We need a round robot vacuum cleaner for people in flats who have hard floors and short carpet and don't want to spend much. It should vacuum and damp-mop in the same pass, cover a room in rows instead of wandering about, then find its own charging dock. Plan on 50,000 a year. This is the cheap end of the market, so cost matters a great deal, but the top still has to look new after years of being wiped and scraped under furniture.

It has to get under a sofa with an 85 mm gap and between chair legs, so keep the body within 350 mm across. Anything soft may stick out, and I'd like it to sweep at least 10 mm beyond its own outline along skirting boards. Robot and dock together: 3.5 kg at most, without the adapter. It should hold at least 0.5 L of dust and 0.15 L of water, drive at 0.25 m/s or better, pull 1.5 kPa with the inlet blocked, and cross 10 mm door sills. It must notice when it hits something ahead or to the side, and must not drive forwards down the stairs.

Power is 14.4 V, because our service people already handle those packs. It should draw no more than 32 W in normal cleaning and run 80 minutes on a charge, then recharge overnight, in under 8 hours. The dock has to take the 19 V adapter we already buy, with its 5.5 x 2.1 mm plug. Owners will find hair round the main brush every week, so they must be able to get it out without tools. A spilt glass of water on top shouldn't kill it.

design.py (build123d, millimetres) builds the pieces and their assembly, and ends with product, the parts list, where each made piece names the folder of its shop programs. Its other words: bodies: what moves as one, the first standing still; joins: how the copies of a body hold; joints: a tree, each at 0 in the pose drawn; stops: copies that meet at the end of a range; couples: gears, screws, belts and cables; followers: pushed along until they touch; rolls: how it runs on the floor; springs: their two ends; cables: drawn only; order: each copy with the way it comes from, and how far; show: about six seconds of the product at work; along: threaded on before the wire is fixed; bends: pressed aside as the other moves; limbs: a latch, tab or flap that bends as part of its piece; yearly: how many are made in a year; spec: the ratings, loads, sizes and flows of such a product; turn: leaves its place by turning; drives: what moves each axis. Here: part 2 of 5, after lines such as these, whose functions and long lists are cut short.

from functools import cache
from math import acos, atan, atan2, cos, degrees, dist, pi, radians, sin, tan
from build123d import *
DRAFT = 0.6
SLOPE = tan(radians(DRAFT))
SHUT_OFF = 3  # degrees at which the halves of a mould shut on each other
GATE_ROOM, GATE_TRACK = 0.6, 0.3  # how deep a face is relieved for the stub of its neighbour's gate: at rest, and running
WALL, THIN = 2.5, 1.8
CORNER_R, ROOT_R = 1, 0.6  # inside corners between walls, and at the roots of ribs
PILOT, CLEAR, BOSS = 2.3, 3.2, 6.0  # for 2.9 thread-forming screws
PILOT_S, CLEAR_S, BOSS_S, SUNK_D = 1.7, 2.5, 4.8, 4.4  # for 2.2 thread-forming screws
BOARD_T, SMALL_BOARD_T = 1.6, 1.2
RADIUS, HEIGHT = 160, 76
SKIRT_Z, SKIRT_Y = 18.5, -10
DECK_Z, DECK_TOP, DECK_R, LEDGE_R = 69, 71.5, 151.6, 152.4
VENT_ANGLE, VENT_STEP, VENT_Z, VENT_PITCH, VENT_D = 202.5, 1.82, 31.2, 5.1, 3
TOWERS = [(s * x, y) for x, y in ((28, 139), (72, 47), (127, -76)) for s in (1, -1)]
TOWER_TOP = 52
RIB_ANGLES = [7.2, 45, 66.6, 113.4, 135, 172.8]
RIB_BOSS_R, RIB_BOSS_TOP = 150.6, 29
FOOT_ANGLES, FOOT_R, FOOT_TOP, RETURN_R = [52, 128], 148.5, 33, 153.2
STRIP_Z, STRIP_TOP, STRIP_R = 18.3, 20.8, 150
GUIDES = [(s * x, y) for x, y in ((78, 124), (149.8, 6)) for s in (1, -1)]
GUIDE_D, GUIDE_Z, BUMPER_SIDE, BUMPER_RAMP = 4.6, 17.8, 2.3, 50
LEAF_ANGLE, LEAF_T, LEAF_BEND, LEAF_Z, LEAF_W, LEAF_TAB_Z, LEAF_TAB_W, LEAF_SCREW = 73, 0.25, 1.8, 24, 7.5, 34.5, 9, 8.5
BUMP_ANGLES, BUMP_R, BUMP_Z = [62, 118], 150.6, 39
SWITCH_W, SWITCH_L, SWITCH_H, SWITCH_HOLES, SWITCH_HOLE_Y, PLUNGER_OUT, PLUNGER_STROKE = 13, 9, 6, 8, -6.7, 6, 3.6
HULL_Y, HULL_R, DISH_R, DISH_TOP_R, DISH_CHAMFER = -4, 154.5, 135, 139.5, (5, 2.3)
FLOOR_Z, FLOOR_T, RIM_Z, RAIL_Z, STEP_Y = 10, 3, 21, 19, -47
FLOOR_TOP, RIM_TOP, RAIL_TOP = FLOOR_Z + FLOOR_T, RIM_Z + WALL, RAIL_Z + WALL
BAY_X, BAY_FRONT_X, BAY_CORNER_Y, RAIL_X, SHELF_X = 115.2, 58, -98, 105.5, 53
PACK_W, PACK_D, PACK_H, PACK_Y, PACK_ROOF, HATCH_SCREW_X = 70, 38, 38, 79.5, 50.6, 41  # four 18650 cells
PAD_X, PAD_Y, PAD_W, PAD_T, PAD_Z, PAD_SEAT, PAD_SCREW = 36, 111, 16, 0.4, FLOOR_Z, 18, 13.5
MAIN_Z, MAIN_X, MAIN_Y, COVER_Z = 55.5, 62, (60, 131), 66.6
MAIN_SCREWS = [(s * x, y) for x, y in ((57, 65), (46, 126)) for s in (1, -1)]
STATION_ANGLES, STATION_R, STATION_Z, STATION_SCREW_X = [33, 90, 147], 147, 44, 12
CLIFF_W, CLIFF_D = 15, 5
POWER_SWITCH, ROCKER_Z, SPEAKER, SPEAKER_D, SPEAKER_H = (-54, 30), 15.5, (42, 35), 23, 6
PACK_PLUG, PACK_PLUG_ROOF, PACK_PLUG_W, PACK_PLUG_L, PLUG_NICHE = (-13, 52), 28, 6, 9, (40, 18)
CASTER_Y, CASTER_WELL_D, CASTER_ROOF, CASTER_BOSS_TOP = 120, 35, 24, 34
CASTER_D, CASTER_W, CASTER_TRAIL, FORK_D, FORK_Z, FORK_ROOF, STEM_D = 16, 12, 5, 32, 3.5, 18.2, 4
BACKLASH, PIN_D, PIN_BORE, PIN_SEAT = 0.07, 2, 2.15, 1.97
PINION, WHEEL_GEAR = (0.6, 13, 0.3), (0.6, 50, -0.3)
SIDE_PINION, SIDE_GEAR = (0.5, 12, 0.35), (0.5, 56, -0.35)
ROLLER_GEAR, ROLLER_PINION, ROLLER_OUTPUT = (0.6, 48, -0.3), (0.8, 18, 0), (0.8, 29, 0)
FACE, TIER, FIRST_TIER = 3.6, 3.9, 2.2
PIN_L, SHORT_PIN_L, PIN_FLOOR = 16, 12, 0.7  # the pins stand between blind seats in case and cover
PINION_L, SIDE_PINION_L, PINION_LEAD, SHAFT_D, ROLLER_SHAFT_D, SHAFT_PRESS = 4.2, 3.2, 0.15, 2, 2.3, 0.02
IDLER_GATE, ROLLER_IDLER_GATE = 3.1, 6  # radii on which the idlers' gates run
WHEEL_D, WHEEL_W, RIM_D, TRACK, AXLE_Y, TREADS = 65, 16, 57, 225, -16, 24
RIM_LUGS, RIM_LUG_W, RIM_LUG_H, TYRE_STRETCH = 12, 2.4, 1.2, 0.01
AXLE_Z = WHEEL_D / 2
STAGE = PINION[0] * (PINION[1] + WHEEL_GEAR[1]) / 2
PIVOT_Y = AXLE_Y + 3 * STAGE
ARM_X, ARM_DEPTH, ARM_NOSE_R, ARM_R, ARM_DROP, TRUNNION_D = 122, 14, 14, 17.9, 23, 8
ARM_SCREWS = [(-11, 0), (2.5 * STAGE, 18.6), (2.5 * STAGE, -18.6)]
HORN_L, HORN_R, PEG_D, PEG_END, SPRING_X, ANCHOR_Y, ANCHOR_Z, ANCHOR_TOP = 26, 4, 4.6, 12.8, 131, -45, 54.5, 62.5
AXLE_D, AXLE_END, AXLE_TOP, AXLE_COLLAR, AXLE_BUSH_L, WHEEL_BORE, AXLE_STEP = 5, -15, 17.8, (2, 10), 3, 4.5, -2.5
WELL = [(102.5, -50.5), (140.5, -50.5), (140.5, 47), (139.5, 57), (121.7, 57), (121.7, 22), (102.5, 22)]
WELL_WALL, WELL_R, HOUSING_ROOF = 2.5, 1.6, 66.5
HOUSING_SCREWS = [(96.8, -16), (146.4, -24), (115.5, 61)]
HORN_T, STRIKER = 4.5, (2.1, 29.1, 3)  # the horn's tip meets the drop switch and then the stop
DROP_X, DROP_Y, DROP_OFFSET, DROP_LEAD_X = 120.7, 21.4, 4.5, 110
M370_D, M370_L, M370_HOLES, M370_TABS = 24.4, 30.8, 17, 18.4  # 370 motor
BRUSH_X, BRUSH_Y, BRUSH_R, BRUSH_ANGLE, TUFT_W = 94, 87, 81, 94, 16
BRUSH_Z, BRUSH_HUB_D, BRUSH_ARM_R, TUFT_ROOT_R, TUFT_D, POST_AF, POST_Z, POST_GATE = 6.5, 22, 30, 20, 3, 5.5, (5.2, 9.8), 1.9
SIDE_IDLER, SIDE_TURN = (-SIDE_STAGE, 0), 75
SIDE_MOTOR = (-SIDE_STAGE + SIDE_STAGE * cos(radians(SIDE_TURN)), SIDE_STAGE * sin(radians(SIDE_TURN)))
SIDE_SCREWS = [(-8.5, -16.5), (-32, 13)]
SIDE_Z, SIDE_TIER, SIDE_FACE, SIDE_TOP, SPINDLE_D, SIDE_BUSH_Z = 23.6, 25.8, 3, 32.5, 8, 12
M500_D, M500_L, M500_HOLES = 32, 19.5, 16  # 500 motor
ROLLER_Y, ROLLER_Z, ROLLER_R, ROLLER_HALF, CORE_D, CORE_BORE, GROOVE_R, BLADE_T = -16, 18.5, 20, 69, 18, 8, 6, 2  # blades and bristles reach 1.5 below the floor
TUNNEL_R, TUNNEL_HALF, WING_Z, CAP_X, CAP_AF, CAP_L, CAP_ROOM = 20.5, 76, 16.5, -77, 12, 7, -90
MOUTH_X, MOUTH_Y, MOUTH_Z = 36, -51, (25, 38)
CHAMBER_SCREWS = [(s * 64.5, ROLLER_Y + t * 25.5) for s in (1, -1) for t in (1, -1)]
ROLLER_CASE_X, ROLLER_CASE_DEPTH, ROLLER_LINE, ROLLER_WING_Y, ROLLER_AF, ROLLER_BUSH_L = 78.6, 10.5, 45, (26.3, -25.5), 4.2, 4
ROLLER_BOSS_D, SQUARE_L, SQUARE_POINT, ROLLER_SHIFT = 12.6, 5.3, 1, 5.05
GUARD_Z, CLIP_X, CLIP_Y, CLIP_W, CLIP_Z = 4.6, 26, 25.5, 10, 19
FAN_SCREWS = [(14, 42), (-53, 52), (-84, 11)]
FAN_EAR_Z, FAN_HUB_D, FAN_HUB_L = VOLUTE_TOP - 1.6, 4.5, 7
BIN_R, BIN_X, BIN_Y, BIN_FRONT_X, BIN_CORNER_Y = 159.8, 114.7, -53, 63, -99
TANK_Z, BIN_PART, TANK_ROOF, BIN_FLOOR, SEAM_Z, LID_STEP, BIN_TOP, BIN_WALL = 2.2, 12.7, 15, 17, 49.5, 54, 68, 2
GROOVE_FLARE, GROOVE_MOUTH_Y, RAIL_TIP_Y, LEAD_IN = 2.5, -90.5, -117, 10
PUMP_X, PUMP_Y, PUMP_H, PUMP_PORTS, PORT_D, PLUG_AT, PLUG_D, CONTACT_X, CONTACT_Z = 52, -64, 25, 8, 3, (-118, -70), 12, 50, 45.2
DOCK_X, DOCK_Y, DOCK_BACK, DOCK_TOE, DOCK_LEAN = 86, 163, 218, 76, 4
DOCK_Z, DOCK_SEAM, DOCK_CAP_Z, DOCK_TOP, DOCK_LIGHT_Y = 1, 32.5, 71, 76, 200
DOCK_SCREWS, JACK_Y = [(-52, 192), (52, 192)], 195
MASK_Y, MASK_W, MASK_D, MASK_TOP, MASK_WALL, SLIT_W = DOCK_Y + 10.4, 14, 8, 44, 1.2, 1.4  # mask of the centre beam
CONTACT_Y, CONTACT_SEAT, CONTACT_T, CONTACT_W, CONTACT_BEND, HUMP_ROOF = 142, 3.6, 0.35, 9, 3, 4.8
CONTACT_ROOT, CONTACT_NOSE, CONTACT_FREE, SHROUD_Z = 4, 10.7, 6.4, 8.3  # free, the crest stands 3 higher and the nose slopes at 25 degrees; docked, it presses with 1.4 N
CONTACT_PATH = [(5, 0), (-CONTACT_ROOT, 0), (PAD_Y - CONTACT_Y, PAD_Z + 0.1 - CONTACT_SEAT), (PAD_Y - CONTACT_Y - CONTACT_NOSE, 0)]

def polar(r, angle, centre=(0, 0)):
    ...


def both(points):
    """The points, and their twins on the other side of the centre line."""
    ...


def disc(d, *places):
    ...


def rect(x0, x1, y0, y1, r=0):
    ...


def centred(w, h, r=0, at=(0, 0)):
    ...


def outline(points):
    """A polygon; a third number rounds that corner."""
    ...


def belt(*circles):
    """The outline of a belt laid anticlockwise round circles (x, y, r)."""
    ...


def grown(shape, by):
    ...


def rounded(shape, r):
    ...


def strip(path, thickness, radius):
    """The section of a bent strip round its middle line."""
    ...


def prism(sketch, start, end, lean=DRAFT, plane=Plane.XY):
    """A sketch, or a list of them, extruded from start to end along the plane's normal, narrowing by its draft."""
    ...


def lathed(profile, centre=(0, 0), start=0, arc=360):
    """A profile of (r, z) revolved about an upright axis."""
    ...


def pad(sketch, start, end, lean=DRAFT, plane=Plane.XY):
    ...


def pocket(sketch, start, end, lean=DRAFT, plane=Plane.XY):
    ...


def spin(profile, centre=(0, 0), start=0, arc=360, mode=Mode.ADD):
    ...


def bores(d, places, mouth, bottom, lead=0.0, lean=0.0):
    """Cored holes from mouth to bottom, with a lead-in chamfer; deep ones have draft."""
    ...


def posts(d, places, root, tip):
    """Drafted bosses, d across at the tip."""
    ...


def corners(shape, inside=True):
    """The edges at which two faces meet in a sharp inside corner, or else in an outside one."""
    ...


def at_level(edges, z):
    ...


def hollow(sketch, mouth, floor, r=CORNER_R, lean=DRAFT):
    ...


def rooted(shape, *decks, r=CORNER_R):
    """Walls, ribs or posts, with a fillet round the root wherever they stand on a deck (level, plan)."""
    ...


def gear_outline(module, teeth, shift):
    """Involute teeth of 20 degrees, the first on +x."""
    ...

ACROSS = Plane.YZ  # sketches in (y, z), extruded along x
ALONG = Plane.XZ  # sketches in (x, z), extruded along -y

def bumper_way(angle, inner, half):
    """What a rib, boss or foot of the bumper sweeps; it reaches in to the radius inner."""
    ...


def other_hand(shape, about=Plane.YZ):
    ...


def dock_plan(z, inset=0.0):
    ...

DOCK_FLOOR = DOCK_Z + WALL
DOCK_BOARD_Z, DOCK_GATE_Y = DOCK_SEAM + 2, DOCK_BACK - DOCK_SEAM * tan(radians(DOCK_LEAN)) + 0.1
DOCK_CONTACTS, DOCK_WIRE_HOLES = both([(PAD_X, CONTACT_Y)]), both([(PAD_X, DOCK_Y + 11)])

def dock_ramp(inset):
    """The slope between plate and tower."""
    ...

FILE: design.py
def make_dock_base():
    half = [(DOCK_X - 0.3, DOCK_Y + 24), (DOCK_X - 0.3, 142, 14), (52, 112, 14), (52, DOCK_TOE, 8), (21, DOCK_TOE, 6), (21, CASTER_Y + 20, 12)]
    with BuildPart() as base:
        pad(dock_plan(DOCK_Z), DOCK_Z, DOCK_SEAM, DOCK_LEAN)
        pad(dock_plan(DOCK_SEAM, 1.45) - dock_plan(DOCK_SEAM, 2.6), DOCK_SEAM, DOCK_SEAM + 1.5, 0)
        pad(outline([*half, *[(-p[0], *p[1:]) for p in half[::-1]]]), DOCK_Z, DOCK_FLOOR, DOCK_LEAN)  # plate with a slot for the caster
        add(dock_ramp(0))
        fillet(corners(base.part).filter_by(lambda edge: DOCK_FLOOR + 1 < (edge @ 0.5).Z < DOCK_SEAM - 1 and (edge @ 0.5).Y < DOCK_Y + 6), WALL / 2)
        # A channel under each contact, with its window, a shroud before its tip and its screw boss
        tip = PAD_Y - CONTACT_NOSE - 1
        shroud = outline([(tip - 7, HUMP_ROOF + THIN), (tip - 1.5, SHROUD_Z), (tip + 3, SHROUD_Z), (tip + 8, HUMP_ROOF + THIN)])
        for x, y in DOCK_CONTACTS:
            pad(rect(x - 7.4, x + 7.4, y - 53, DOCK_Y + 2, 3), DOCK_FLOOR - 1, HUMP_ROOF + THIN, 5)
            pad(shroud, x - 7, x + 7, 0, ACROSS)
            pocket(rect(x - 5.1, x + 5.1, y - 50.5, DOCK_Y + 8, 1), DOCK_Z, HUMP_ROOF, 2)
            pocket(rect(x - CONTACT_W / 2 - 0.3, x + CONTACT_W / 2 + 0.3, tip, y - CONTACT_ROOT - 1.5), HUMP_ROOF, SHROUD_Z, -DRAFT)
            pad(centred(CONTACT_W + 2, 5, at=(x, y)), CONTACT_SEAT + CONTACT_T / 2, HUMP_ROOF, 0)
        add(dock_ramp(WALL), mode=Mode.SUBTRACT)
        posts(BOSS_S, DOCK_CONTACTS, HUMP_ROOF, 12)
        bores(PILOT_S, DOCK_CONTACTS, CONTACT_SEAT + CONTACT_T / 2, 10.8)
        hollow(dock_plan(DOCK_Z, WALL), DOCK_Z, DOCK_SEAM - 2, WALL / 2, DOCK_LEAN)
        # The deck carries the board on two bosses
        posts(BOSS + 1, DOCK_SCREWS, DOCK_SEAM, DOCK_BOARD_Z)
        bores(CLEAR, DOCK_SCREWS, DOCK_SEAM - 2, DOCK_BOARD_Z)
        bores(5, DOCK_WIRE_HOLES, DOCK_SEAM - 2, DOCK_SEAM)
        # An opaque mask, whose two slits narrow the centre beam
        mask = centred(MASK_W, MASK_D, MASK_WALL + ROOT_R, (0, MASK_Y))
        add(rooted(prism(mask, MASK_TOP, DOCK_SEAM - 0.3, -DRAFT), (DOCK_SEAM, dock_plan(DOCK_SEAM)), r=ROOT_R))
        hollow(centred(MASK_W - 2 * MASK_WALL, MASK_D - 2 * MASK_WALL, at=(0, MASK_Y)), MASK_TOP, DOCK_SEAM, ROOT_R)
        pocket(centred(SLIT_W, MASK_D + 1, at=(0, MASK_Y)), DOCK_BOARD_Z, MASK_TOP, -DRAFT)
    return base.part


def make_dock_bottom():
    """Closes the tower below; its two wells reach up to the deck."""
    with BuildPart() as bottom:
        pad(dock_plan(DOCK_Z, WALL + 0.2), DOCK_Z, DOCK_Z + 2, DOCK_LEAN)
        posts(9.4, DOCK_SCREWS, DOCK_Z, DOCK_SEAM - 2)
        pocket(disc(6.9, *DOCK_SCREWS), DOCK_Z, DOCK_SEAM - 4)
        bores(CLEAR, DOCK_SCREWS, DOCK_SEAM - 4, DOCK_SEAM - 2)
        for x, y in DOCK_CONTACTS:
            pocket(centred(8, 10, at=(x, DOCK_Y + 4)), DOCK_Z, DOCK_Z + 2, 0)
    return bottom.part


def make_dock_shell():
    """Passes infrared."""
    roof, seat = DOCK_CAP_Z - 2, DOCK_BOARD_Z + BOARD_T
    with BuildPart() as shell:
        pad(dock_plan(DOCK_SEAM), DOCK_SEAM, DOCK_CAP_Z, DOCK_LEAN)
        pad(dock_plan(DOCK_CAP_Z, 2.4) - dock_plan(DOCK_CAP_Z, 3.6), DOCK_CAP_Z, DOCK_CAP_Z + 1.2, 0)
        pad(rect(-6, 6, DOCK_GATE_Y - 1, DOCK_GATE_Y), DOCK_SEAM, DOCK_SEAM + 2.4, 0)  # land for the gate
        hollow(dock_plan(DOCK_SEAM, WALL), DOCK_SEAM, roof, WALL / 2, DOCK_LEAN)
        pocket(dock_plan(DOCK_SEAM, 1.3), DOCK_SEAM, DOCK_SEAM + 1.7, 0)
        pocket(centred(10, 10, at=(DOCK_X - 4, JACK_Y)), seat + 11.5, DOCK_SEAM, -DRAFT)  # for the 5.5 x 2.1 plug
        posts(BOSS, DOCK_SCREWS, roof, seat)
        bores(PILOT, DOCK_SCREWS, seat, seat + 12, 0.4, DRAFT)
        pocket(disc(3.6, *DOCK_SCREWS), DOCK_CAP_Z, seat + 13.5)
        posts(7, [(0, DOCK_LIGHT_Y)], roof, roof - 1)
        bores(4.1, [(0, DOCK_LIGHT_Y)], DOCK_CAP_Z, roof - 1, 0.3)
    return shell.part


def make_dock_cap():
    with BuildPart() as cap:
        pad(dock_plan(DOCK_CAP_Z, 0.5), DOCK_CAP_Z, DOCK_CAP_Z + 1, DOCK_LEAN)
        pad(dock_plan(DOCK_CAP_Z, 0.8), DOCK_CAP_Z + 1, DOCK_TOP, 45)
        fillet(cap.edges().group_by(Axis.Z)[-1], 2)
        pocket(dock_plan(DOCK_CAP_Z, 2.3), DOCK_CAP_Z, DOCK_CAP_Z + 1.3, 0)
        pocket(dock_plan(DOCK_CAP_Z, 3.4), DOCK_CAP_Z + 1.3, DOCK_TOP - 2, 45)
        bores(4.2, [(0, DOCK_LIGHT_Y)], DOCK_TOP, DOCK_CAP_Z, 0.4)
    return cap.part


def make_tuft():
    """A bundle of nylon bristles that spreads and droops to the floor."""
    with BuildPart() as tuft:
        pad(disc(TUFT_D, (0, BRUSH_Z)), TUFT_ROOT_R, BRUSH_ARM_R + 2, 0, ACROSS)
        with BuildSketch(ACROSS.offset(BRUSH_ARM_R + 2)):
            with Locations((0, BRUSH_Z)):
                Circle(TUFT_D / 2)
        with BuildSketch(ACROSS.offset(BRUSH_R)):
            with Locations((0, 1)):
                Ellipse(TUFT_W / 2, 1)
        loft(ruled=True)
    return tuft.part


# ---------------------------------------------------------------- chassis

HULL = (0, HULL_Y)
STATIONS = [Pos(*polar(STATION_R, a, HULL)) * Rot(Z=a - 90) for a in STATION_ANGLES]
STATION_SCREWS = [tuple((s * Pos(u, -2)).position)[:2] for s in STATIONS for u in (-STATION_SCREW_X, STATION_SCREW_X)]
LEAF_AT = Pos(*polar(HULL_R + LEAF_T / 2, LEAF_ANGLE, HULL)) * Rot(Z=LEAF_ANGLE - 90)
LEFT_LEAF_AT = Pos(-LEAF_AT.position.X, LEAF_AT.position.Y) * Rot(Z=90 - LEAF_ANGLE)
LEAF_SCREWS = both([tuple((LEAF_AT * Pos(0, -LEAF_SCREW)).position)[:2]])
BUMP_SWITCHES = [Rot(Z=angle - 90) * Pos(0, BUMP_R, BUMP_Z) for angle in BUMP_ANGLES]
BUMP_SCREWS = [tuple((switch * Pos(s * SWITCH_HOLES / 2, SWITCH_HOLE_Y)).position)[:2] for switch in BUMP_SWITCHES for s in (1, -1)]
SIDE_POSTS = both([(BRUSH_X + x, BRUSH_Y + y) for x, y in SIDE_SCREWS])
PAD_SCREWS, HATCH_SCREWS = both([(PAD_X + PAD_SCREW, PAD_Y)]), both([(HATCH_SCREW_X, PACK_Y)])
CLIPS = [(s * CLIP_X, ROLLER_Y + t * CLIP_Y) for s in (1, -1) for t in (1, -1)]
WALL_TIES = [*both([(150.3, -24.5), (143, -24), (99.4, -16), (118.8, 59), (29, 144)]), (143.6, -53.4), (131.6, -78.6)]  # join posts to the wall beside them
CROSS_RIBS = [(0, 101, 15.5), (0, 120.5, 52), (37, 72, 88)]  # from x, to x, at y
LONG_RIBS, RIB_H, RIB_T = [(15.5, 52, 14), (15.5, 52, 82), (52, 88, 54.5)], 9, 1.6  # from y, to y, at x
# Posts as (places, top, small screw)
CHASSIS_POSTS = [(MAIN_SCREWS, MAIN_Z, False), (FAN_SCREWS, FAN_EAR_Z, False), (both(HOUSING_SCREWS), AXLE_Z, False), (SIDE_POSTS, SIDE_Z, False),
                 (STATION_SCREWS, STATION_Z, True), (LEAF_SCREWS, LEAF_TAB_Z, True), (BUMP_SCREWS, BUMP_Z - SWITCH_H / 2, True), (PAD_SCREWS, PAD_SEAT, True)]


def away(y):
    """Ahead of the roller 1, behind it -1."""
    return 1 if y > ROLLER_Y else -1


def well_plan(side, more=0.0):
    plan = outline([(side * x, y) for x, y in WELL])
    return grown(plan, more) if more else plan


def plug_niche(more=0.0):
    """Behind the pack, under the same hatch: room for a finger at each side of the plug, and for the pack's lead."""
    x, y = PLUG_NICHE[0] / 2 + more, PACK_PLUG[1] - PLUG_NICHE[1] / 2 - more
    return rect(PACK_PLUG[0] - x, PACK_PLUG[0] + x, y, PACK_Y - PACK_D / 2 + 4, 2.5 + more)


def hatch_plan(less=0.0):
    return centred(PACK_W + 1.6 - 2 * less, PACK_D + 1.6 - 2 * less, 2, (0, PACK_Y)) + plug_niche(-less) + centred(2 * HATCH_SCREW_X + 8 - 2 * less, 8 - 2 * less, 3, (0, PACK_Y))


def under_dish():
    """All that lies under the dished floor, the rim and the raised rear corners."""
    with BuildPart() as under:
        spin([(0, -20), (260, -20), (260, RIM_Z), (DISH_TOP_R, RIM_Z, WALL / 2), (DISH_R + 1, FLOOR_Z + DISH_CHAMFER[1]), (DISH_R + 1 - DISH_CHAMFER[0], FLOOR_Z), (0, FLOOR_Z)], HULL, start=270)
        pocket(rect(-300, 300, -300, STEP_Y + 0.8), RAIL_Z, RIM_Z, -SHUT_OFF)
        step = [(STEP_Y - 0.2, RAIL_Z, CORNER_R), (STEP_Y - 0.2 + (RAIL_Z + 20) * tan(radians(SHUT_OFF)), -20)]
        pad(outline([(-300, RAIL_Z), *step, (-300, -20)]), -300, 300, 0, ACROSS)
    return under.part


def over_shelf():
    """The room of the bin's shelf and of the panel ahead of it."""
    return prism(rect(-SHELF_X - 1, SHELF_X + 1, BIN_Y - 1, STEP_Y + 1), FLOOR_Z, RAIL_TOP, -SHUT_OFF)


def saddles(side):
    """Seats of the wheel arm's sleeve and trunnion."""
    return [prism(disc(d + 0.3, (PIVOT_Y, AXLE_Z)), side * x0, side * x1, 0, ACROSS) for d, x0, x1 in ((2 * ARM_NOSE_R, ARM_X - 3.6, ARM_X + 1), (TRUNNION_D, ARM_X + 17, ARM_X + 22))]


def make_chassis():
    bay = [(BAY_FRONT_X, STEP_Y), (BAY_X, BAY_CORNER_Y), (BAY_X, -2 * RADIUS)]
    bay = outline([*bay, *[(-x, y) for x, y in bay[::-1]]])
    hull, wall_top = disc(2 * HULL_R, HULL), DECK_Z
    inboard, behind = disc(2 * HULL_R - 3, HULL), rect(-200, 200, -200, STEP_Y + 1)
    floor = (FLOOR_TOP, disc(2 * DISH_R - 2, HULL) - behind)
    rim = (RIM_TOP, inboard - disc(2 * DISH_TOP_R - 3, HULL) - behind)
    rear = (RAIL_TOP, (inboard & behind) - grown(bay, 1))
    ribs = [rect(s * x0, s * x1, y - RIB_T / 2, y + RIB_T / 2) for x0, x1, y in CROSS_RIBS for s in (1, -1)]
    ribs += [rect(s * x - RIB_T / 2, s * x + RIB_T / 2, y0, y1) for y0, y1, x in LONG_RIBS for s in (1, -1)]
    ribs += [rect(x - 2.5, x + 2.5, y, CROSS_RIBS[0][2]) for x, y in FAN_SCREWS[2:]]  # joins the fan's rear post to the rib beside it

    def stand(sketch, top, *decks, r=CORNER_R):
        add(rooted(prism(sketch, top, FLOOR_Z, -DRAFT), *decks, r=r))

    with BuildPart() as chassis:
        # Dished floor, step, raised rear corners with the bin's rails
        spin([(0, FLOOR_Z), (DISH_R + 2, FLOOR_Z), (DISH_TOP_R + 1, RIM_Z), (HULL_R, RIM_Z), (HULL_R, RIM_TOP), (DISH_TOP_R - 2, RIM_TOP), (DISH_R - 2, FLOOR_TOP, FLOOR_T / 2), (0, FLOOR_TOP)], HULL, start=270)
        pocket(rect(-200, 200, -200, STEP_Y + 1), 0, HEIGHT, 0)
        pad(rect(-200, 200, STEP_Y - 0.5, STEP_Y + 2) & disc(2 * HULL_R - 2, HULL), FLOOR_Z, RAIL_TOP)
        beside_chamber = [rect(s * (CHAMBER_SCREWS[0][0] + 5), s * (WELL[0][0] - 1), STEP_Y, STEP_Y + 2) for s in (1, -1)]
        add(rooted(prism([rect(-BAY_FRONT_X - 2.8, BAY_FRONT_X + 2.8, STEP_Y, STEP_Y + FLOOR_T + 0.2), *beside_chamber], FLOOR_Z, RAIL_TOP), floor))
        pad((hull & rect(-200, 200, -200, STEP_Y + 1)) - (bay & rect(-RAIL_X, RAIL_X, -200, 0)), RAIL_Z - 1.5 * CORNER_R, RAIL_TOP, 0)
        # Walls: bin bay, sides, front, wheel wells, battery pocket with the plug's niche, the rocker's well, caster well
        add(rooted(prism((grown(bay, FLOOR_T) - bay) & disc(2 * HULL_R - 2.6, HULL), RAIL_Z + 0.5, wall_top), rear))
        sides = disc(2 * HULL_R - 0.6, HULL) - disc(2 * HULL_R - 5.4, HULL) - grown(bay, FLOOR_T + 5) - Rot(Z=VENT_ANGLE) * rect(0, 200, -29, 60)  # open behind the vent
        add(rooted(prism(sides & rect(-200, 200, -200, SKIRT_Y - 2), RAIL_TOP - 0.5, wall_top), rim, rear))
        posts(4, WALL_TIES, FLOOR_Z, AXLE_Z - 1)
        front = (hull - disc(2 * (HULL_R - FLOOR_T), HULL)) & (rect(-200, 200, 22, 40) + rect(-200, 200, WELL[3][1] + 4.5, 200))
        add(rooted(prism(front, RIM_TOP, wall_top) + prism(front, RIM_TOP, RIM_TOP - 0.3, 0), rim))
        stand([rounded(well_plan(s, WELL_WALL), WELL_R) for s in (1, -1)], AXLE_Z, floor, rim, rear)
        stand(centred(PACK_W + 4.8, PACK_D + 4.8, 3.6, (0, PACK_Y)), PACK_ROOF + 2, floor)
        stand(plug_niche(THIN), PACK_PLUG_ROOF + WALL, floor)
        stand(centred(29, 23, 3, POWER_SWITCH), ROCKER_Z + FLOOR_T, floor)
        pad(rect(-20, 20, MAIN_Y[0] + 2, MAIN_Y[0] + 3.4), PACK_ROOF + 1, MAIN_Z)  # rib under the main board
        stand(disc(CASTER_WELL_D + 3.6, (0, CASTER_Y)), CASTER_ROOF + 2, floor)
        spin([(0, CASTER_ROOF), (STEM_D + 2, CASTER_ROOF), (STEM_D + 2, CASTER_ROOF + 2), (STEM_D / 2 + 2.3, CASTER_ROOF + 2, CORNER_R), (STEM_D / 2 + 2.2, CASTER_BOSS_TOP), (0, CASTER_BOSS_TOP)], (0, CASTER_Y))
        # Towers, posts, collars, the speaker's ring and the catches of the guard's clips
        stand(disc(9.4, *TOWERS), TOWER_TOP, floor, rim, rear)
        for places, top, small in CHASSIS_POSTS:
            stand(disc(BOSS_S if small else BOSS, *places), top, floor, rim, r=ROOT_R)
        posts(11.6, HATCH_SCREWS, FLOOR_Z, FLOOR_TOP + 1.8)
        posts(BOSS_S, HATCH_SCREWS, FLOOR_Z, FLOOR_Z + 9)
        stand(disc(19, *both([(BRUSH_X, BRUSH_Y)])), SIDE_Z - 0.3, floor)
        pad(disc(SPEAKER_D + 3.2, SPEAKER) - disc(SPEAKER_D + 0.2, SPEAKER), FLOOR_TOP, FLOOR_TOP + 3, 0)
        pad([centred(CLIP_W, 1.6, at=(x, y + 1.8 * away(y))) for x, y in CLIPS], CLIP_Z, FLOOR_Z, -DRAFT)
        stand(rounded(ribs[0] + ribs[1:], RIB_T / 2 - 0.05), FLOOR_TOP + RIB_H, floor, r=ROOT_R)
        # The underside, then the shelf for the bin's lip and the bumper's guide studs
        add(under_dish(), mode=Mode.SUBTRACT)
        pad(rect(-SHELF_X, SHELF_X, BIN_Y + 0.5, STEP_Y + 1), FLOOR_Z, BIN_PART - 0.2, 0)
        add(prism(rect(-BAY_X, BAY_X, STEP_Y - 0.5, STEP_Y + 1), FLOOR_Z, RAIL_TOP) & over_shelf())
        pocket(rect(-10, 10, STEP_Y - 2, STEP_Y - 0.1), BIN_PART - 0.2, RAIL_TOP, -DRAFT)  # clears the stub of the bin's gate
        pad(disc(GUIDE_D, *GUIDES), RIM_Z, STRIP_Z, 0)
        pad(disc(GUIDE_D, *GUIDES), STRIP_Z, GUIDE_Z, 45)
        pocket(disc(1.8, *GUIDES), RIM_TOP + CORNER_R, STRIP_Z + 1.4)
        # Lead-ins for the bin: the rails' tips and the shelf's edge
        for s in (1, -1):
            pocket(outline([(RAIL_TIP_Y - 1, RAIL_Z + 0.7), (RAIL_TIP_Y + LEAD_IN, RAIL_TOP), (RAIL_TIP_Y - 1, RAIL_TOP)]), s * (RAIL_X - 1), s * (BAY_X - 0.1), 0, ACROSS)
        pocket(outline([(BIN_Y, FLOOR_Z + 0.6), (BIN_Y + 4, BIN_PART - 0.2), (BIN_Y, BIN_PART - 0.2)]), -SHELF_X - 1, SHELF_X + 1, 0, ACROSS)
        # Rooms and cores from below
        hollow(centred(PACK_W + 1.6, PACK_D + 1.6, 2, (0, PACK_Y)), FLOOR_Z, PACK_ROOF, 0.8)
        hollow(plug_niche(), FLOOR_Z, PACK_PLUG_ROOF)
        pocket(hatch_plan() + centred(5, 2 * GATE_ROOM, at=(0, PACK_Y + PACK_D / 2 + 0.8)), FLOOR_Z, FLOOR_Z + 2, 0)  # with room for the stub of the hatch's gate
        hollow(centred(25, 19, 1.5, POWER_SWITCH), FLOOR_Z, ROCKER_Z)
        hollow(disc(CASTER_WELL_D, (0, CASTER_Y)), FLOOR_Z - 1, CASTER_ROOF)
        pocket(disc(6.9, *TOWERS), FLOOR_Z, TOWER_TOP - 2)
        bores(CLEAR, TOWERS, TOWER_TOP - 2, TOWER_TOP)
        for places, top, small in CHASSIS_POSTS:
            depth = 6.9 if small else 9
            bores(PILOT_S if small else PILOT, places, top, top - depth, 0.3)
            if top - depth > FLOOR_Z + 4:
                pocket(disc(2.6 if small else 3.6, *places), FLOOR_Z, top - depth - 1.4)
        bores(PILOT_S, HATCH_SCREWS, FLOOR_Z + 2, FLOOR_Z + 7.6, 0.3)
        # Openings in the floor
        pocket([rounded(well_plan(s), CORNER_R) for s in (1, -1)], AXLE_Z, FLOOR_Z - 1)
        add(saddles(1) + saddles(-1), mode=Mode.SUBTRACT)
        pocket(disc(15.2, *both([(BRUSH_X, BRUSH_Y)])), FLOOR_Z - 1, SIDE_Z, -DRAFT)
        # The roller's opening, with a slot for its bearing cap; the floor runs on under both of the chamber's end walls
        pocket(centred(2 * TUNNEL_HALF + 0.4, 2 * TUNNEL_R, at=(0, ROLLER_Y)) + rect(CAP_ROOM, 0, ROLLER_Y - CAP_AF / 2 - 0.15, ROLLER_Y + CAP_AF / 2 + 0.15), FLOOR_Z, FLOOR_TOP, 0)
        pocket(rect(ROLLER_CASE_X - 0.2, ROLLER_CASE_X + ROLLER_CASE_DEPTH + THIN + 0.6, ROLLER_Y - 14.4, ROLLER_Y + 18), FLOOR_Z, FLOOR_TOP, 0)
        pad(rect(TUNNEL_HALF + 0.3, ROLLER_CASE_X - 0.3, ROLLER_Y - ROLLER_BOSS_D / 2, ROLLER_Y + ROLLER_BOSS_D / 2), FLOOR_TOP, ROLLER_Z - 3.4, 0)
        pocket(disc(ROLLER_BOSS_D + 0.4, (ROLLER_Y, ROLLER_Z)), TUNNEL_HALF, ROLLER_CASE_X, 0, ACROSS)
        windows = [centred(PAD_W + 0.4, PAD_W + 0.4, at=p) for p in both([(PAD_X, PAD_Y)])]
        windows += [centred(CLIP_W + 0.6, 2.8, at=(x, y - 0.5 * away(y))) for x, y in CLIPS]
        pocket(windows, FLOOR_Z, FLOOR_TOP, 0)
        bores(CLEAR_S, CHAMBER_SCREWS, FLOOR_Z, FLOOR_TOP)
        bores(5, CHAMBER_SCREWS, FLOOR_Z, FLOOR_Z + 1)
        bores(2.8, [SPEAKER, *[polar(r, 360 * k / n, SPEAKER) for r, n in ((4.2, 6), (8.2, 12)) for k in range(n)]], FLOOR_Z, FLOOR_TOP)
        bores(STEM_D + 0.15, [(0, CASTER_Y)], CASTER_ROOF, CASTER_BOSS_TOP, 0.4)
        pocket(centred(19.2, 12.9, at=POWER_SWITCH), ROCKER_Z, ROCKER_Z + FLOOR_T, 0)  # panel hole of a 21 x 15 rocker switch
        pocket(centred(PACK_PLUG_W + 0.2, PACK_PLUG_L + 0.2, at=PACK_PLUG), PACK_PLUG_ROOF, PACK_PLUG_ROOF + WALL, 0)
        # Notches in the walls: both mouths and the contacts, the infrared stations, leaves, switches, the bumper's bosses and feet
        pocket(rect(-MOUTH_X - 4, MOUTH_X + 4, STEP_Y - 2, STEP_Y + 4), MOUTH_Z[0] - 2.6, HEIGHT, -DRAFT)
        pocket(rect(0, CONTACT_X + 4.3, STEP_Y - 2, STEP_Y + 4), CONTACT_Z - 2.8, HEIGHT, -DRAFT)
        pocket([station * centred(CLIFF_W + 0.2, CLIFF_D + 0.2) for station in STATIONS], RIM_Z, RIM_TOP, 0)
        pocket([station * rect(-16, 16, 2, 12) for station in STATIONS], STATION_Z - 1, HEIGHT, -DRAFT)
        pocket([leaf * rect(-LEAF_TAB_W / 2 - 0.15, LEAF_TAB_W / 2 + 0.15, -4, 2) for leaf in (LEAF_AT, LEFT_LEAF_AT)], LEAF_TAB_Z - 2.5, HEIGHT, -DRAFT)
        beside = [Rot(Z=angle - 90) * (rect(s * (SWITCH_W / 2 + 0.7), -s * 8, BUMP_R - 4.2, RADIUS) + rect(-s * 8, -s * 32, BUMP_R - 8, RADIUS)) for angle, s in zip(BUMP_ANGLES, (1, -1))]
        pocket(beside, LEAF_TAB_Z + 1, HEIGHT, -DRAFT)
        pocket([bumper_way(angle, RIB_BOSS_R - 2.7, 3.1) for angle in RIB_ANGLES], RIM_Z - 1, HEIGHT, -DRAFT)
        pocket([bumper_way(angle, FOOT_R - 1, 1.6) for angle in FOOT_ANGLES], RIM_TOP, HEIGHT, -DRAFT)
    return chassis.part


def make_battery_hatch():
    with BuildPart() as hatch:
        pad(hatch_plan(0.25), FLOOR_Z, FLOOR_Z + 2, 0)
        for x in (-22, 0, 22):
            pad(centred(1.2, PACK_D - 6, at=(x, PACK_Y)), FLOOR_Z + 2, FLOOR_Z + 2.4, 0)
        bores(CLEAR_S, HATCH_SCREWS, FLOOR_Z, FLOOR_Z + 2, (SUNK_D - CLEAR_S) / 2)
    return hatch.part


PAD_PATH = [(-PAD_W / 2 + PAD_T / 2, FLOOR_TOP + 2), (-PAD_W / 2 + PAD_T / 2, PAD_Z + PAD_T / 2), (PAD_W / 2 - PAD_T / 2, PAD_Z + PAD_T / 2), (PAD_W / 2 - PAD_T / 2, PAD_SEAT + PAD_T / 2), (PAD_SCREW + 4.5, PAD_SEAT + PAD_T / 2)]


def make_charging_pad():
    with BuildPart() as contact:
        pad(strip(PAD_PATH, PAD_T, PAD_T), -PAD_W / 2, PAD_W / 2, 0, ALONG)
        bores(CLEAR_S, [(PAD_SCREW, 0)], PAD_SEAT, PAD_SEAT + 1)
    return contact.part


def make_dock_contact():
    with BuildPart() as contact:
        pad(strip(CONTACT_PATH, CONTACT_T, CONTACT_BEND), -CONTACT_W / 2, CONTACT_W / 2, 0, ALONG)
        bores(CLEAR_S, [(0, 0)], -1, 1)
    return contact.part


# ---------------------------------------------------------------- caster

CASTER_PIN_L, FINGER_X, FINGER_T, FINGER_BARB, BARB_Z = 24, (9.3, 11.1), 1.4, 0.5, CASTER_D / 2 - 1.1
FORK_SLOPE = [(CASTER_W / 2 + 0.5, FORK_Z), (FORK_D / 2, FLOOR_Z - 0.5), (1.5 * FORK_D, FLOOR_Z + 10.5)]  # radii about the roller's middle
STEM_HEAD, STEM_GROOVE, STEM_TOP = (7, 1.4), 3.2, CASTER_BOSS_TOP + 2.6
STEM_GROOVE_Z = (CASTER_BOSS_TOP + 0.15, CASTER_BOSS_TOP + 0.8)


def under_fork():
    return lathed([(0, 0), (0, FORK_Z), *FORK_SLOPE, (FORK_SLOPE[-1][0], 0)], (0, -CASTER_TRAIL), 270)


def finger_windows():
    """Over the barbs."""
    face, top = PIN_D / 2 + 0.05 - CASTER_TRAIL, FORK_ROOF + 3
    windows = prism([rect(s * FINGER_X[0], s * FINGER_X[1], -CASTER_TRAIL - 0.7, face) for s in (1, -1)], BARB_Z, top, -SHUT_OFF)
    return windows & prism(rect(-FORK_D, FORK_D, -FORK_D, face), BARB_Z, top, -DRAFT)

def make_caster_fork():
    """Its underside slopes all round, which lifts the roller most of the way up a 10 mm sill from any side. The roller pulls out with its pin, to be cleared of hair."""
    top, y, z, r = FORK_ROOF + 2, -CASTER_TRAIL, CASTER_D / 2, PIN_D / 2 + 0.05
    lean = (FORK_ROOF + 0.5 - z) * SLOPE
    slot = disc(2 * r, (y, z - 0.05)) + outline([(y - r, z - 0.05), (y - r - 0.4, FORK_Z - 1), (y + r + 0.4, FORK_Z - 1), (y + r, z - 0.05)])
    finger = outline([(y + r + lean, FORK_ROOF + 0.5), (y + r, z - 0.4), (y + 1 - FINGER_BARB, z - 0.95), (y + 1 - FINGER_BARB, z - 1.2), (y + r + 0.1, z - 2.4), (y + r + FINGER_T, z - 2.4), (y + r + FINGER_T + 1.2 * lean, FORK_ROOF + 0.5)])
    with BuildPart() as fork:
        spin([(0, top), (FORK_D / 2 - 0.3, top, 3), (FORK_D / 2, FORK_Z), (0, FORK_Z)])
        cheeks = [rect(s * (CASTER_W / 2 + 0.4), s * (CASTER_W / 2 + 2), -FORK_D, FORK_D) for s in (1, -1)]
        for room in (disc(FORK_D - 2 * THIN - 0.2) - cheeks).faces():
            hollow(room, FORK_Z, FORK_ROOF, THIN / 2)
        # Open slots for the pin; at each end of it a stop, and a snap finger with a window over its barb
        pocket(slot, -FINGER_X[0], FINGER_X[0], 0, ACROSS)
        add(finger_windows() & prism(disc(FORK_D), FORK_ROOF, top, 0), mode=Mode.SUBTRACT)
        for s in (1, -1):
            pad(rect(s * (CASTER_PIN_L / 2 + 0.3), s * FORK_D, y - 0.8, y + 0.8) & disc(FORK_D - 2), FORK_Z, FORK_ROOF, -DRAFT)
            add(prism(finger, 0, s * FORK_D, 0, ACROSS) & prism(grown(rect(s * FINGER_X[0], s * FINGER_X[1], -FORK_D, FORK_D), (top - BARB_Z) * tan(radians(SHUT_OFF))), top, FORK_Z, SHUT_OFF))
        add(under_fork(), mode=Mode.SUBTRACT)
        posts(STEM_D + 4, [(0, 0)], top, CASTER_ROOF - 0.1)
        fillet(at_level(corners(fork.part), top), CORNER_R)
        bores(STEM_D - 0.08, [(0, 0)], FORK_ROOF, CASTER_ROOF, 0.3)
    return fork.part


def make_caster_roller():
    half, r = CASTER_W / 2, CASTER_D / 2
    with BuildPart() as roller:
        with BuildSketch(Plane.XZ):
            with BuildLine():
                ThreePointArc((r - 1.6, -half), (r, 0), (r - 1.6, half))
                Polyline((r - 1.6, half), (PIN_BORE / 2, half), (PIN_BORE / 2, -half), (r - 1.6, -half))
            make_face()
        revolve(axis=Axis.Z)
        for s in (1, -1):
            spin([(2.6, s * half), (r - 3, s * half), (r - 2.4 - 0.8, s * 1), (2.8, s * 1)], mode=Mode.SUBTRACT)
    return roller.part


def stem_profile():
    r, head_r, foot = STEM_D / 2, STEM_HEAD[0] / 2, FORK_ROOF - STEM_HEAD[1]
    return [(0, foot), (head_r - 0.3, foot), (head_r, foot + 0.3), (head_r, FORK_ROOF), (r + 0.2, FORK_ROOF), (r, FORK_ROOF + 0.2), (r, STEM_TOP - 0.4), (r - 0.4, STEM_TOP), (0, STEM_TOP)]


def make_caster_stem():
    with BuildPart() as stem:
        spin(stem_profile())
        pocket(disc(2 * STEM_D) - disc(STEM_GROOVE), *STEM_GROOVE_Z, 0)
    return stem.part


# ---------------------------------------------------------------- gears


def pinion(gear, shaft, length):
    with BuildPart() as part:
        pad(gear_outline(*gear), 0, length, 0)
        bores(shaft - SHAFT_PRESS, [(0, 0)], 0, length, PINION_LEAD)
    return part.part


def root_r(gear):
    return gear[0] * (gear[1] / 2 - 1.25 + gear[2])


def web(gear, hub_r, low, high):
    """Thins a wheel between hub and rim, from both sides."""
    for face, way in ((low, 1), (high, -1)):
        depth = (high - low - 1.6) / 2
        spin([(hub_r, face), (root_r(gear) - 1.6, face), (root_r(gear) - 1.8, face + way * depth), (hub_r + 0.2, face + way * depth)], mode=Mode.SUBTRACT)


def compound_gear(wheel, small, face, length):
    with BuildPart() as gear:
        pad(gear_outline(*wheel), 0, face, 0)
        web(wheel, root_r(small) + 2.5 * small[0], 0, face)
        pad(gear_outline(*small), face, length, 0)
        if root_r(small) > 5:
            spin([(2.6, 0), (root_r(small) - 1.4, 0), (root_r(small) - 1.6, length - 1.6), (2.8, length - 1.6)], mode=Mode.SUBTRACT)
        bores(PIN_BORE, [(0, 0)], 0, length, 0.2)
    return gear.part


def make_wheel_pinion():
    return pinion(PINION, SHAFT_D, PINION_L)


def make_roller_pinion():
    return pinion(PINION, ROLLER_SHAFT_D, PINION_L)


def make_side_pinion():
    return pinion(SIDE_PINION, SHAFT_D, SIDE_PINION_L)


def make_wheel_idler():
    return compound_gear(WHEEL_GEAR, PINION, FACE, FACE + TIER)


def make_side_idler():
    return compound_gear(SIDE_GEAR, SIDE_PINION, SIDE_FACE, 2 * SIDE_FACE + 0.3)


def make_roller_idler():
    return compound_gear(ROLLER_GEAR, ROLLER_PINION, FACE, FACE + TIER + 0.4)


def make_wheel_gear():
    with BuildPart() as gear:
        pad(gear_outline(*WHEEL_GEAR), 0, FACE, 0)
        web(WHEEL_GEAR, 5.4, 0, FACE)
        bores(GEAR_BORE, [(0, 0)], 0, FACE, 0.3)
    return gear.part


def make_side_spindle():
    """Output gear, shaft and square post in one."""
    low, high = SIDE_TIER, SIDE_TIER + SIDE_FACE
    with BuildPart() as spindle:
        pad(gear_outline(*SIDE_GEAR), low, high, 0)
        web(SIDE_GEAR, 6, low, high)
        pad(disc(SPINDLE_D), low, POST_Z[1])
        pad(centred(POST_AF, POST_AF, 0.6), POST_Z[1], POST_Z[0])
        pad(disc(4.4), high, SIDE_TOP + THIN)
        pocket(disc(2.4), SIDE_TOP + THIN, POST_Z[0] + 7.4)
        bores(PILOT_S, [(0, 0)], POST_Z[0], POST_Z[0] + 6, 0.2)
    return spindle.part


def make_roller_gear():
    """Output gear with the pointed square that drives the roller."""
    low = FIRST_TIER + TIER
    high, neck = low + TIER + 0.1, ROLLER_HALF + 2.4 - ROLLER_CASE_X
    tip, point = neck - SQUARE_L, ROLLER_AF / 2 - SQUARE_POINT
    with BuildPart() as gear:
        pad(gear_outline(*ROLLER_OUTPUT), low, high, 0)
        web(ROLLER_OUTPUT, 4.2, low, high)
        pad(disc(7.2), low, THIN + 0.1)
        pad(disc(5.85), THIN + 0.1, neck)
        pad(centred(ROLLER_AF, ROLLER_AF, 0.5), neck, tip)
        spin([(point, tip), (point + 2, tip), (point + 2, tip + 2)], mode=Mode.SUBTRACT)
        pad(disc(4.4), high, ROLLER_CASE_DEPTH + THIN, 0)
        pocket(disc(2.2), ROLLER_CASE_DEPTH + THIN, neck + 1)
    return gear.part


# ---------------------------------------------------------------- wheel modules
# An arm's own frame: x from its pivot to the axle, z outboard.

ARM_PINS = [(STAGE, 0), (2 * STAGE, 0)]
ARM_AXLE = (3 * STAGE, 0)
ARM_TOP = ARM_DEPTH + THIN


def arm_plan(inset=0.0):
    return belt((0, 0, ARM_NOSE_R - inset), (STAGE, 0, ARM_R - inset), (*ARM_AXLE, ARM_R - inset), (STAGE, 0, ARM_R - inset))


def make_arm_case_left():
    with BuildPart() as case:
        pad(arm_plan(), 0, ARM_DEPTH)
        pad(belt((0, HORN_L, HORN_R), (3, 10, 7), STRIKER), 0, HORN_T)
        hollow(arm_plan(THIN - 0.1), ARM_DEPTH, THIN, 0.8)
        pad(disc(BOSS_S + 0.4, *ARM_SCREWS), 0, ARM_DEPTH)
        bores(PILOT_S, ARM_SCREWS, ARM_DEPTH, 4, 0.3, DRAFT)
        # Sleeve round the motor, which is the inner pivot; the motor's face
        spin([(M370_D / 2 + 0.2, 0), (ARM_NOSE_R, 0), (ARM_NOSE_R - 0.06, -5), (M370_D / 2 + 0.26, -5)])
        fillet(at_level(corners(case.part), 0).sort_by(SortBy.LENGTH)[-1], THIN / 2)
        bores(6.5, [(0, 0)], 0, THIN)
        bores(3.2, [(0, s * M370_HOLES / 2) for s in (1, -1)], 0, THIN)
        # Thrust bosses of the idlers, the first in a track for its gate, and the axle's bush seat with its shoulder
        bores(2 * IDLER_GATE + 2, ARM_PINS[:1], THIN, THIN - GATE_TRACK)
        for place, top in zip(ARM_PINS, (FIRST_TIER - 0.15, FIRST_TIER + TIER - 0.15)):
            posts(5, [place], THIN - GATE_TRACK, top)
            bores(PIN_SEAT, [place], top, PIN_FLOOR, 0.2)
        posts(12, [ARM_AXLE], 0, THIN - AXLE_BUSH_L - 1)
        bores(8, [ARM_AXLE], THIN, THIN - AXLE_BUSH_L, 0.2)
        bores(AXLE_D + 0.8, [ARM_AXLE], 0, THIN - AXLE_BUSH_L - 1)
        # The spring's peg on the horn
        posts(PEG_D - 0.1, [(0, HORN_L)], HORN_T, PEG_END)
        bores(PILOT_S, [(0, HORN_L)], PEG_END, 3, 0.2, DRAFT)
    return case.part


def make_arm_case_right():
    return other_hand(make_arm_case_left(), Plane.XZ)


def make_arm_cover():
    shoulder = WELL[1][0] - 0.4 - ARM_X
    with BuildPart() as cover:
        pad(arm_plan(ARM_DEPTH * SLOPE) + disc(BOSS_S + 0.2, *ARM_SCREWS), ARM_DEPTH, ARM_TOP, 0)
        pad(arm_plan(THIN) - arm_plan(THIN + 1) - rect(STAGE + 4, 5 * STAGE, -30, 30) - disc(BOSS_S + 1, ARM_SCREWS[0]), ARM_DEPTH, ARM_DEPTH - 1.2, 0)  # locating lip
        bores(CLEAR_S, ARM_SCREWS, ARM_DEPTH, ARM_TOP)
        # Outer pivot
        pad(disc(TRUNNION_D + 3), ARM_TOP, shoulder)
        pad(disc(TRUNNION_D), shoulder, shoulder + 2.8)
        pocket(disc(TRUNNION_D - 3), ARM_DEPTH, shoulder + 1.2)
        for place, tip in zip(ARM_PINS, (FIRST_TIER + TIER + FACE + 0.15, FIRST_TIER + 2 * TIER + FACE + 0.15)):
            posts(5, [place], ARM_DEPTH, tip)
            posts(5, [place], ARM_TOP, AXLE_TOP)
            bores(PIN_D + 0.05, [place], tip, PIN_FLOOR + PIN_L + 0.1, 0.2)
        posts(12, [ARM_AXLE], ARM_TOP, AXLE_TOP)
        bores(8, [ARM_AXLE], ARM_DEPTH, AXLE_TOP - 1, 0.2)
        bores(AXLE_D + 0.8, [ARM_AXLE], ARM_DEPTH, AXLE_TOP)
    return cover.part


AXLE_KNURLS = [(AXLE_END + 0.5, -4), (AXLE_COLLAR[1] + 0.2, AXLE_COLLAR[1] + FACE - 0.2)]
JOURNAL_D, COLLAR_D, GEAR_BORE, SEAT_D, HUB_END = AXLE_D - 0.04, 6, AXLE_D - 0.08, WHEEL_BORE + 0.04, ARM_X + AXLE_STEP - TRACK / 2


def axle_profile(r):
    low, high = AXLE_COLLAR
    collar = [(r, low - 0.2), (r + 0.2, low), (COLLAR_D / 2 - 0.15, low), (COLLAR_D / 2, low + 0.15), (COLLAR_D / 2, high - 0.15), (COLLAR_D / 2 - 0.15, high), (r + 0.2, high), (r, high + 0.2)]
    seat = [(SEAT_D / 2 - 0.4, AXLE_END), (SEAT_D / 2, AXLE_END + 0.4), (SEAT_D / 2, AXLE_STEP - 0.2), (r, AXLE_STEP + 0.2)]
    return [(0, AXLE_END), *seat, *collar, (r, AXLE_TOP - 0.4), (r - 0.4, AXLE_TOP), (0, AXLE_TOP)]


def make_wheel_axle():
    """Knurled where the wheel and the gear are pressed on. The wheel's seat is stepped down, so that its knurl, 4.8 over the crests, passes through the bush."""
    with BuildPart() as axle:
        spin(axle_profile(JOURNAL_D / 2))
    return axle.part


def rim_lugs(side):
    """A row on each half of the rim, under the tread's blocks. They key the tyre against turning, and against walking off either way."""
    lug = rect(RIM_D / 2 - 1.5, RIM_D / 2 + RIM_LUG_H, -RIM_LUG_W / 2, RIM_LUG_W / 2)
    return [Rot(Z=360 * (k / RIM_LUGS - side * 0.25 / TREADS + (side < 0) / TREADS)) * lug for k in range(RIM_LUGS)]


def make_wheel():
    """About its own middle; +z is outboard."""
    half, r = WHEEL_W / 2 - 0.5, RIM_D / 2
    with BuildPart() as wheel:
        spin([(0, -half), (5, -half), (5.1, -1), (r - 2.1, -1), (r - 2, -half), (r - 0.15, -half), (r, 0), (r - 0.15, half), (r - 2, half), (r - 2.1, 1), (5.1, 1), (5, HUB_END), (0, HUB_END)])
        fillet(corners(wheel.part), CORNER_R)
        for s in (1, -1):
            pad([Rot(Z=60 * k + 30) * rect(4, r - 1, -0.7, 0.7) for k in range(6)], 0, s * 5)
        fillet(corners(wheel.part), ROOT_R)
        for s in (1, -1):
            pad(rim_lugs(s), 0, s * half)
        bores(WHEEL_BORE, [(0, 0)], HUB_END, -half, 0.4)
    return wheel.part


def make_tyre():
    """Stretched over the rim's lugs; the stretch that stays makes up for its flattening under load."""
    half, r, bore = WHEEL_W / 2, WHEEL_D / 2, RIM_D / 2 * (1 - TYRE_STRETCH)
    with BuildPart() as tyre:
        spin([(bore + 0.05, -half), (r - 0.3, -half, 1), (r, 0), (r - 0.3, half, 1), (bore + 0.05, half), (bore - 0.1, 0)])
        # Two staggered rows of tread grooves
        for s, phase in ((1, 0.25), (-1, 0.75)):
            groove = rect(r - 1.6, r + 1, -1.4, 1.4)
            pocket([Rot(Z=360 * (k + phase) / TREADS) * groove for k in range(TREADS)], s * half, s * 0.6, 1)
            pocket(rim_lugs(s), 0, s * half, -DRAFT)
    return tyre.part


DROP_Z = AXLE_Z + HORN_L
DROP_SCREWS = [(DROP_X + s * SWITCH_HOLES / 2, DROP_Y + SWITCH_HOLE_Y) for s in (1, -1)]


def anchor_room(side):
    return prism(rect(side * (SPRING_X - 4), side * (SPRING_X + 4), WELL[0][1] + 0.8, ANCHOR_Y + 4.5), ANCHOR_Z, HOUSING_ROOF + 2, -SHUT_OFF)


def lead_notch(side):
    return prism(centred(4, 6, at=(side * DROP_LEAD_X, WELL[-1][1] + 2)), DROP_Z - 2, HOUSING_ROOF + 2, -SHUT_OFF)


def make_wheel_housing_right():
    top = HOUSING_ROOF + 2
    stop_y = PIVOT_Y - STRIKER[0] * cos(radians(ARM_DROP)) - STRIKER[1] * sin(radians(ARM_DROP)) - STRIKER[2] - 0.04
    ear_y, ear_top = PIVOT_Y - ARM_SCREWS[1][0], AXLE_Z + ARM_SCREWS[1][1] + BOSS_S / 2 + 0.1
    with BuildPart() as housing:
        pad(rounded(well_plan(1, WELL_WALL + 0.1), WELL_R), AXLE_Z, top)
        for (x, y), (u, v) in zip(HOUSING_SCREWS, ((5, 0), (-5, 0), (6, -2.5))):
            pad(belt((x, y, 3.4), (x + u, y + v, 3)), AXLE_Z, AXLE_Z + 2, 0)
        hollow(well_plan(1, 0.2), AXLE_Z, HOUSING_ROOF)
        bores(CLEAR, HOUSING_SCREWS, AXLE_Z, AXLE_Z + 2)
        add(saddles(1), mode=Mode.SUBTRACT)
        # Stops for the arm, raised and dropped; the drop switch's bosses and its lead's hole
        pad(rect(ARM_X + 13.4, WELL[1][0] + 1, ear_y - 1.1, ear_y + 1.1), ear_top, top - 1, -DRAFT)
        pad(rect(ARM_X - 0.6, ARM_X + 4.8, ear_y - 1.1, ear_y + 1.1), ear_top + 0.1, top - 1, -DRAFT)
        pad(rect(ARM_X - 1.5, ARM_X + 1.4, WELL[-1][1], stop_y), DROP_Z - 4, top - 1, -DRAFT)
        posts(BOSS_S, DROP_SCREWS, HOUSING_ROOF, DROP_Z + SWITCH_H / 2)
        bores(PILOT_S, DROP_SCREWS, DROP_Z + SWITCH_H / 2, top - 1, 0.2)
        add(lead_notch(1), mode=Mode.SUBTRACT)
        # The spring is hooked from above, through a slot that the deck then covers, on the arm's peg and on a post in an open box
        pad(rect(SPRING_X - 5.6, SPRING_X + 5.6, WELL[0][1] - 1, ANCHOR_Y + 4), ANCHOR_Z - 2, top - 1, -SHUT_OFF)
        add(anchor_room(1), mode=Mode.SUBTRACT)
        pocket(rect(SPRING_X - 4, SPRING_X + 4, ANCHOR_Y, PIVOT_Y + 6), HOUSING_ROOF, top, 0)
        posts(PEG_D - 0.1, [(SPRING_X, ANCHOR_Y)], ANCHOR_Z, ANCHOR_TOP)
        bores(PILOT_S, [(SPRING_X, ANCHOR_Y)], ANCHOR_TOP, ANCHOR_Z + 0.5, 0.2, DRAFT)
    return housing.part


def make_wheel_housing_left():
    return other_hand(make_wheel_housing_right())


# ---------------------------------------------------------------- side brushes

SIDE_PIN_Z = SIDE_TOP + THIN - PIN_FLOOR - 0.1 - SHORT_PIN_L
SIDE_MOTOR_SCREWS = [polar(M500_HOLES / 2, SIDE_TURN + s * 90, SIDE_MOTOR) for s in (1, -1)]


def side_plan(inset=0.0):
    return belt((*SIDE_IDLER, 16.7 - inset), (0, 0, 16.7 - inset), (*SIDE_MOTOR, 12.6 - inset))


def make_side_case_right():
    floor = SIDE_Z + THIN
    with BuildPart() as case:
        pad(side_plan(), SIDE_Z, SIDE_TOP)
        pad(disc(BOSS + 0.6, *SIDE_SCREWS), SIDE_Z, SIDE_TOP)
        hollow(side_plan(1.6), SIDE_TOP, floor, THIN / 2)
        bores(CLEAR + 0.2, SIDE_SCREWS, SIDE_TOP, SIDE_Z, 0, DRAFT)
        pad(disc(11.5) + disc(5, SIDE_IDLER), floor, SIDE_TIER - 0.15, 0)
        posts(5, [SIDE_IDLER], SIDE_Z, SIDE_PIN_Z - 1.1)
        bores(PIN_SEAT, [SIDE_IDLER], SIDE_TIER - 0.15, SIDE_PIN_Z, 0.2)
        # Neck, whose crush ribs grip the bush and the felt seal
        pad(disc(14.8), SIDE_Z, SIDE_BUSH_Z - 1.6, 1)
        fillet(at_level(corners(case.part), SIDE_Z), ROOT_R)
        pocket(disc(11.6), SIDE_BUSH_Z - 1.6, SIDE_BUSH_Z + 6, 1.5)
        pad([Rot(Z=90 * k) * rect(5, 6.4, -0.6, 0.6) for k in range(4)], SIDE_BUSH_Z + 6.2, SIDE_BUSH_Z - 1.4, 1.5)
        bores(10.95, [(0, 0)], SIDE_BUSH_Z - 1.4, SIDE_BUSH_Z + 6, 0.2)
        pocket(disc(10), SIDE_BUSH_Z + 6, SIDE_Z, 1.5)
        bores(SPINDLE_D + 0.4, [(0, 0)], SIDE_Z, SIDE_TIER, 0, 1)
    return case.part


def make_side_cover_right():
    top = SIDE_TOP + THIN
    with BuildPart() as cover:
        pad(side_plan(0.1) + disc(BOSS + 0.4, *SIDE_SCREWS), SIDE_TOP, top, 0)
        bores(2 * IDLER_GATE + 2, [SIDE_IDLER], SIDE_TOP, SIDE_TOP + GATE_TRACK)  # track for the idler's gate
        pad(disc(5, SIDE_IDLER), SIDE_TOP + GATE_TRACK, SIDE_TOP - 0.25, 0)
        pad(side_plan(1.7) - side_plan(2.7) & disc(26, polar(12, SIDE_TURN, SIDE_MOTOR)) - disc(5, *SIDE_MOTOR_SCREWS), SIDE_TOP, SIDE_TOP - 1.2, 0)  # locating lip
        posts(7.6, [(0, 0)], top, top + 1.4)  # cap, which takes the spindle's thrust
        bores(4.55, [(0, 0)], SIDE_TOP, top + 0.1, 0.2)
        bores(PIN_D + 0.05, [SIDE_IDLER], SIDE_TOP - 0.25, top - PIN_FLOOR, 0.2)
        for d, places in ((CLEAR, SIDE_SCREWS), (6.5, [SIDE_MOTOR]), (2.2, SIDE_MOTOR_SCREWS)):
            bores(d, places, SIDE_TOP, top)
    return cover.part


def make_side_case_left():
    return other_hand(make_side_case_right())


def make_side_cover_left():
    return other_hand(make_side_cover_right())


def make_brush_hub():
    """Moulded round the roots of three tufts."""
    low, high = POST_Z[0] - 1.6, POST_Z[1] - 0.3
    with BuildPart() as hub:
        spin([(0, low), (BRUSH_HUB_D / 2 - 0.6, low, 1), (BRUSH_HUB_D / 2, BRUSH_Z), (BRUSH_HUB_D / 2 - 0.2, high), (0, high)])
        for k in range(3):
            arm = Plane((0, 0, BRUSH_Z), x_dir=(0, 0, 1), z_dir=(*polar(1, 120 * k), 0))
            pad(disc(5), BRUSH_HUB_D / 2 - 2, BRUSH_ARM_R, 0, arm)
            pocket(disc(TUFT_D), TUFT_ROOT_R, BRUSH_ARM_R, 0, arm)
        spin([(5.6, high), (BRUSH_HUB_D / 2 - 1.8, high), (BRUSH_HUB_D / 2 - 2, POST_Z[0]), (5.8, POST_Z[0])], mode=Mode.SUBTRACT)
        pocket(centred(POST_AF + 0.1, POST_AF + 0.1), high, POST_Z[0])
        bores(1.6, both([(POST_GATE, POST_GATE), (POST_GATE, -POST_GATE)]), POST_Z[0], POST_Z[0] - GATE_ROOM)  # room for the stub of the spindle's gate
        bores(CLEAR_S, [(0, 0)], low, POST_Z[0], (SUNK_D - CLEAR_S) / 2)
    return hub.part


# ---------------------------------------------------------------- roller

WING_SCREWS = [(ROLLER_Y + y, WING_Z) for y in ROLLER_WING_Y]
CONTACT_SCREW = (CONTACT_X, ROLLER_Y - 17)


def arch(r, foot):
    """A round roof about the roller's axis, on legs that spread down to foot."""
    return (disc(2 * r, (ROLLER_Y, ROLLER_Z)) & rect(-100, 100, ROLLER_Z + 0.02 * r, 100)) + outline([(ROLLER_Y + s * (0.9998 * r + lean), z) for s, lean, z in ((1, 0, ROLLER_Z + 0.02 * r), (-1, 0, ROLLER_Z + 0.02 * r), (-1, 0.02 * (ROLLER_Z - foot), foot), (1, 0.02 * (ROLLER_Z - foot), foot))])


def chamber_slides():
    """The dirt mouth's passage."""
    return prism(rect(-MOUTH_X, MOUTH_X, *MOUTH_Z, 3), -MOUTH_Y, -ROLLER_Y, plane=ALONG)


def chamber_throat():
    """Under the mouth the wall runs straight up, so that no lip turns the dirt back."""
    return prism(rect(3 - MOUTH_X, MOUTH_X - 3, ROLLER_Y - TUNNEL_R - 0.3, ROLLER_Y), FLOOR_TOP, MOUTH_Z[0] + 1)
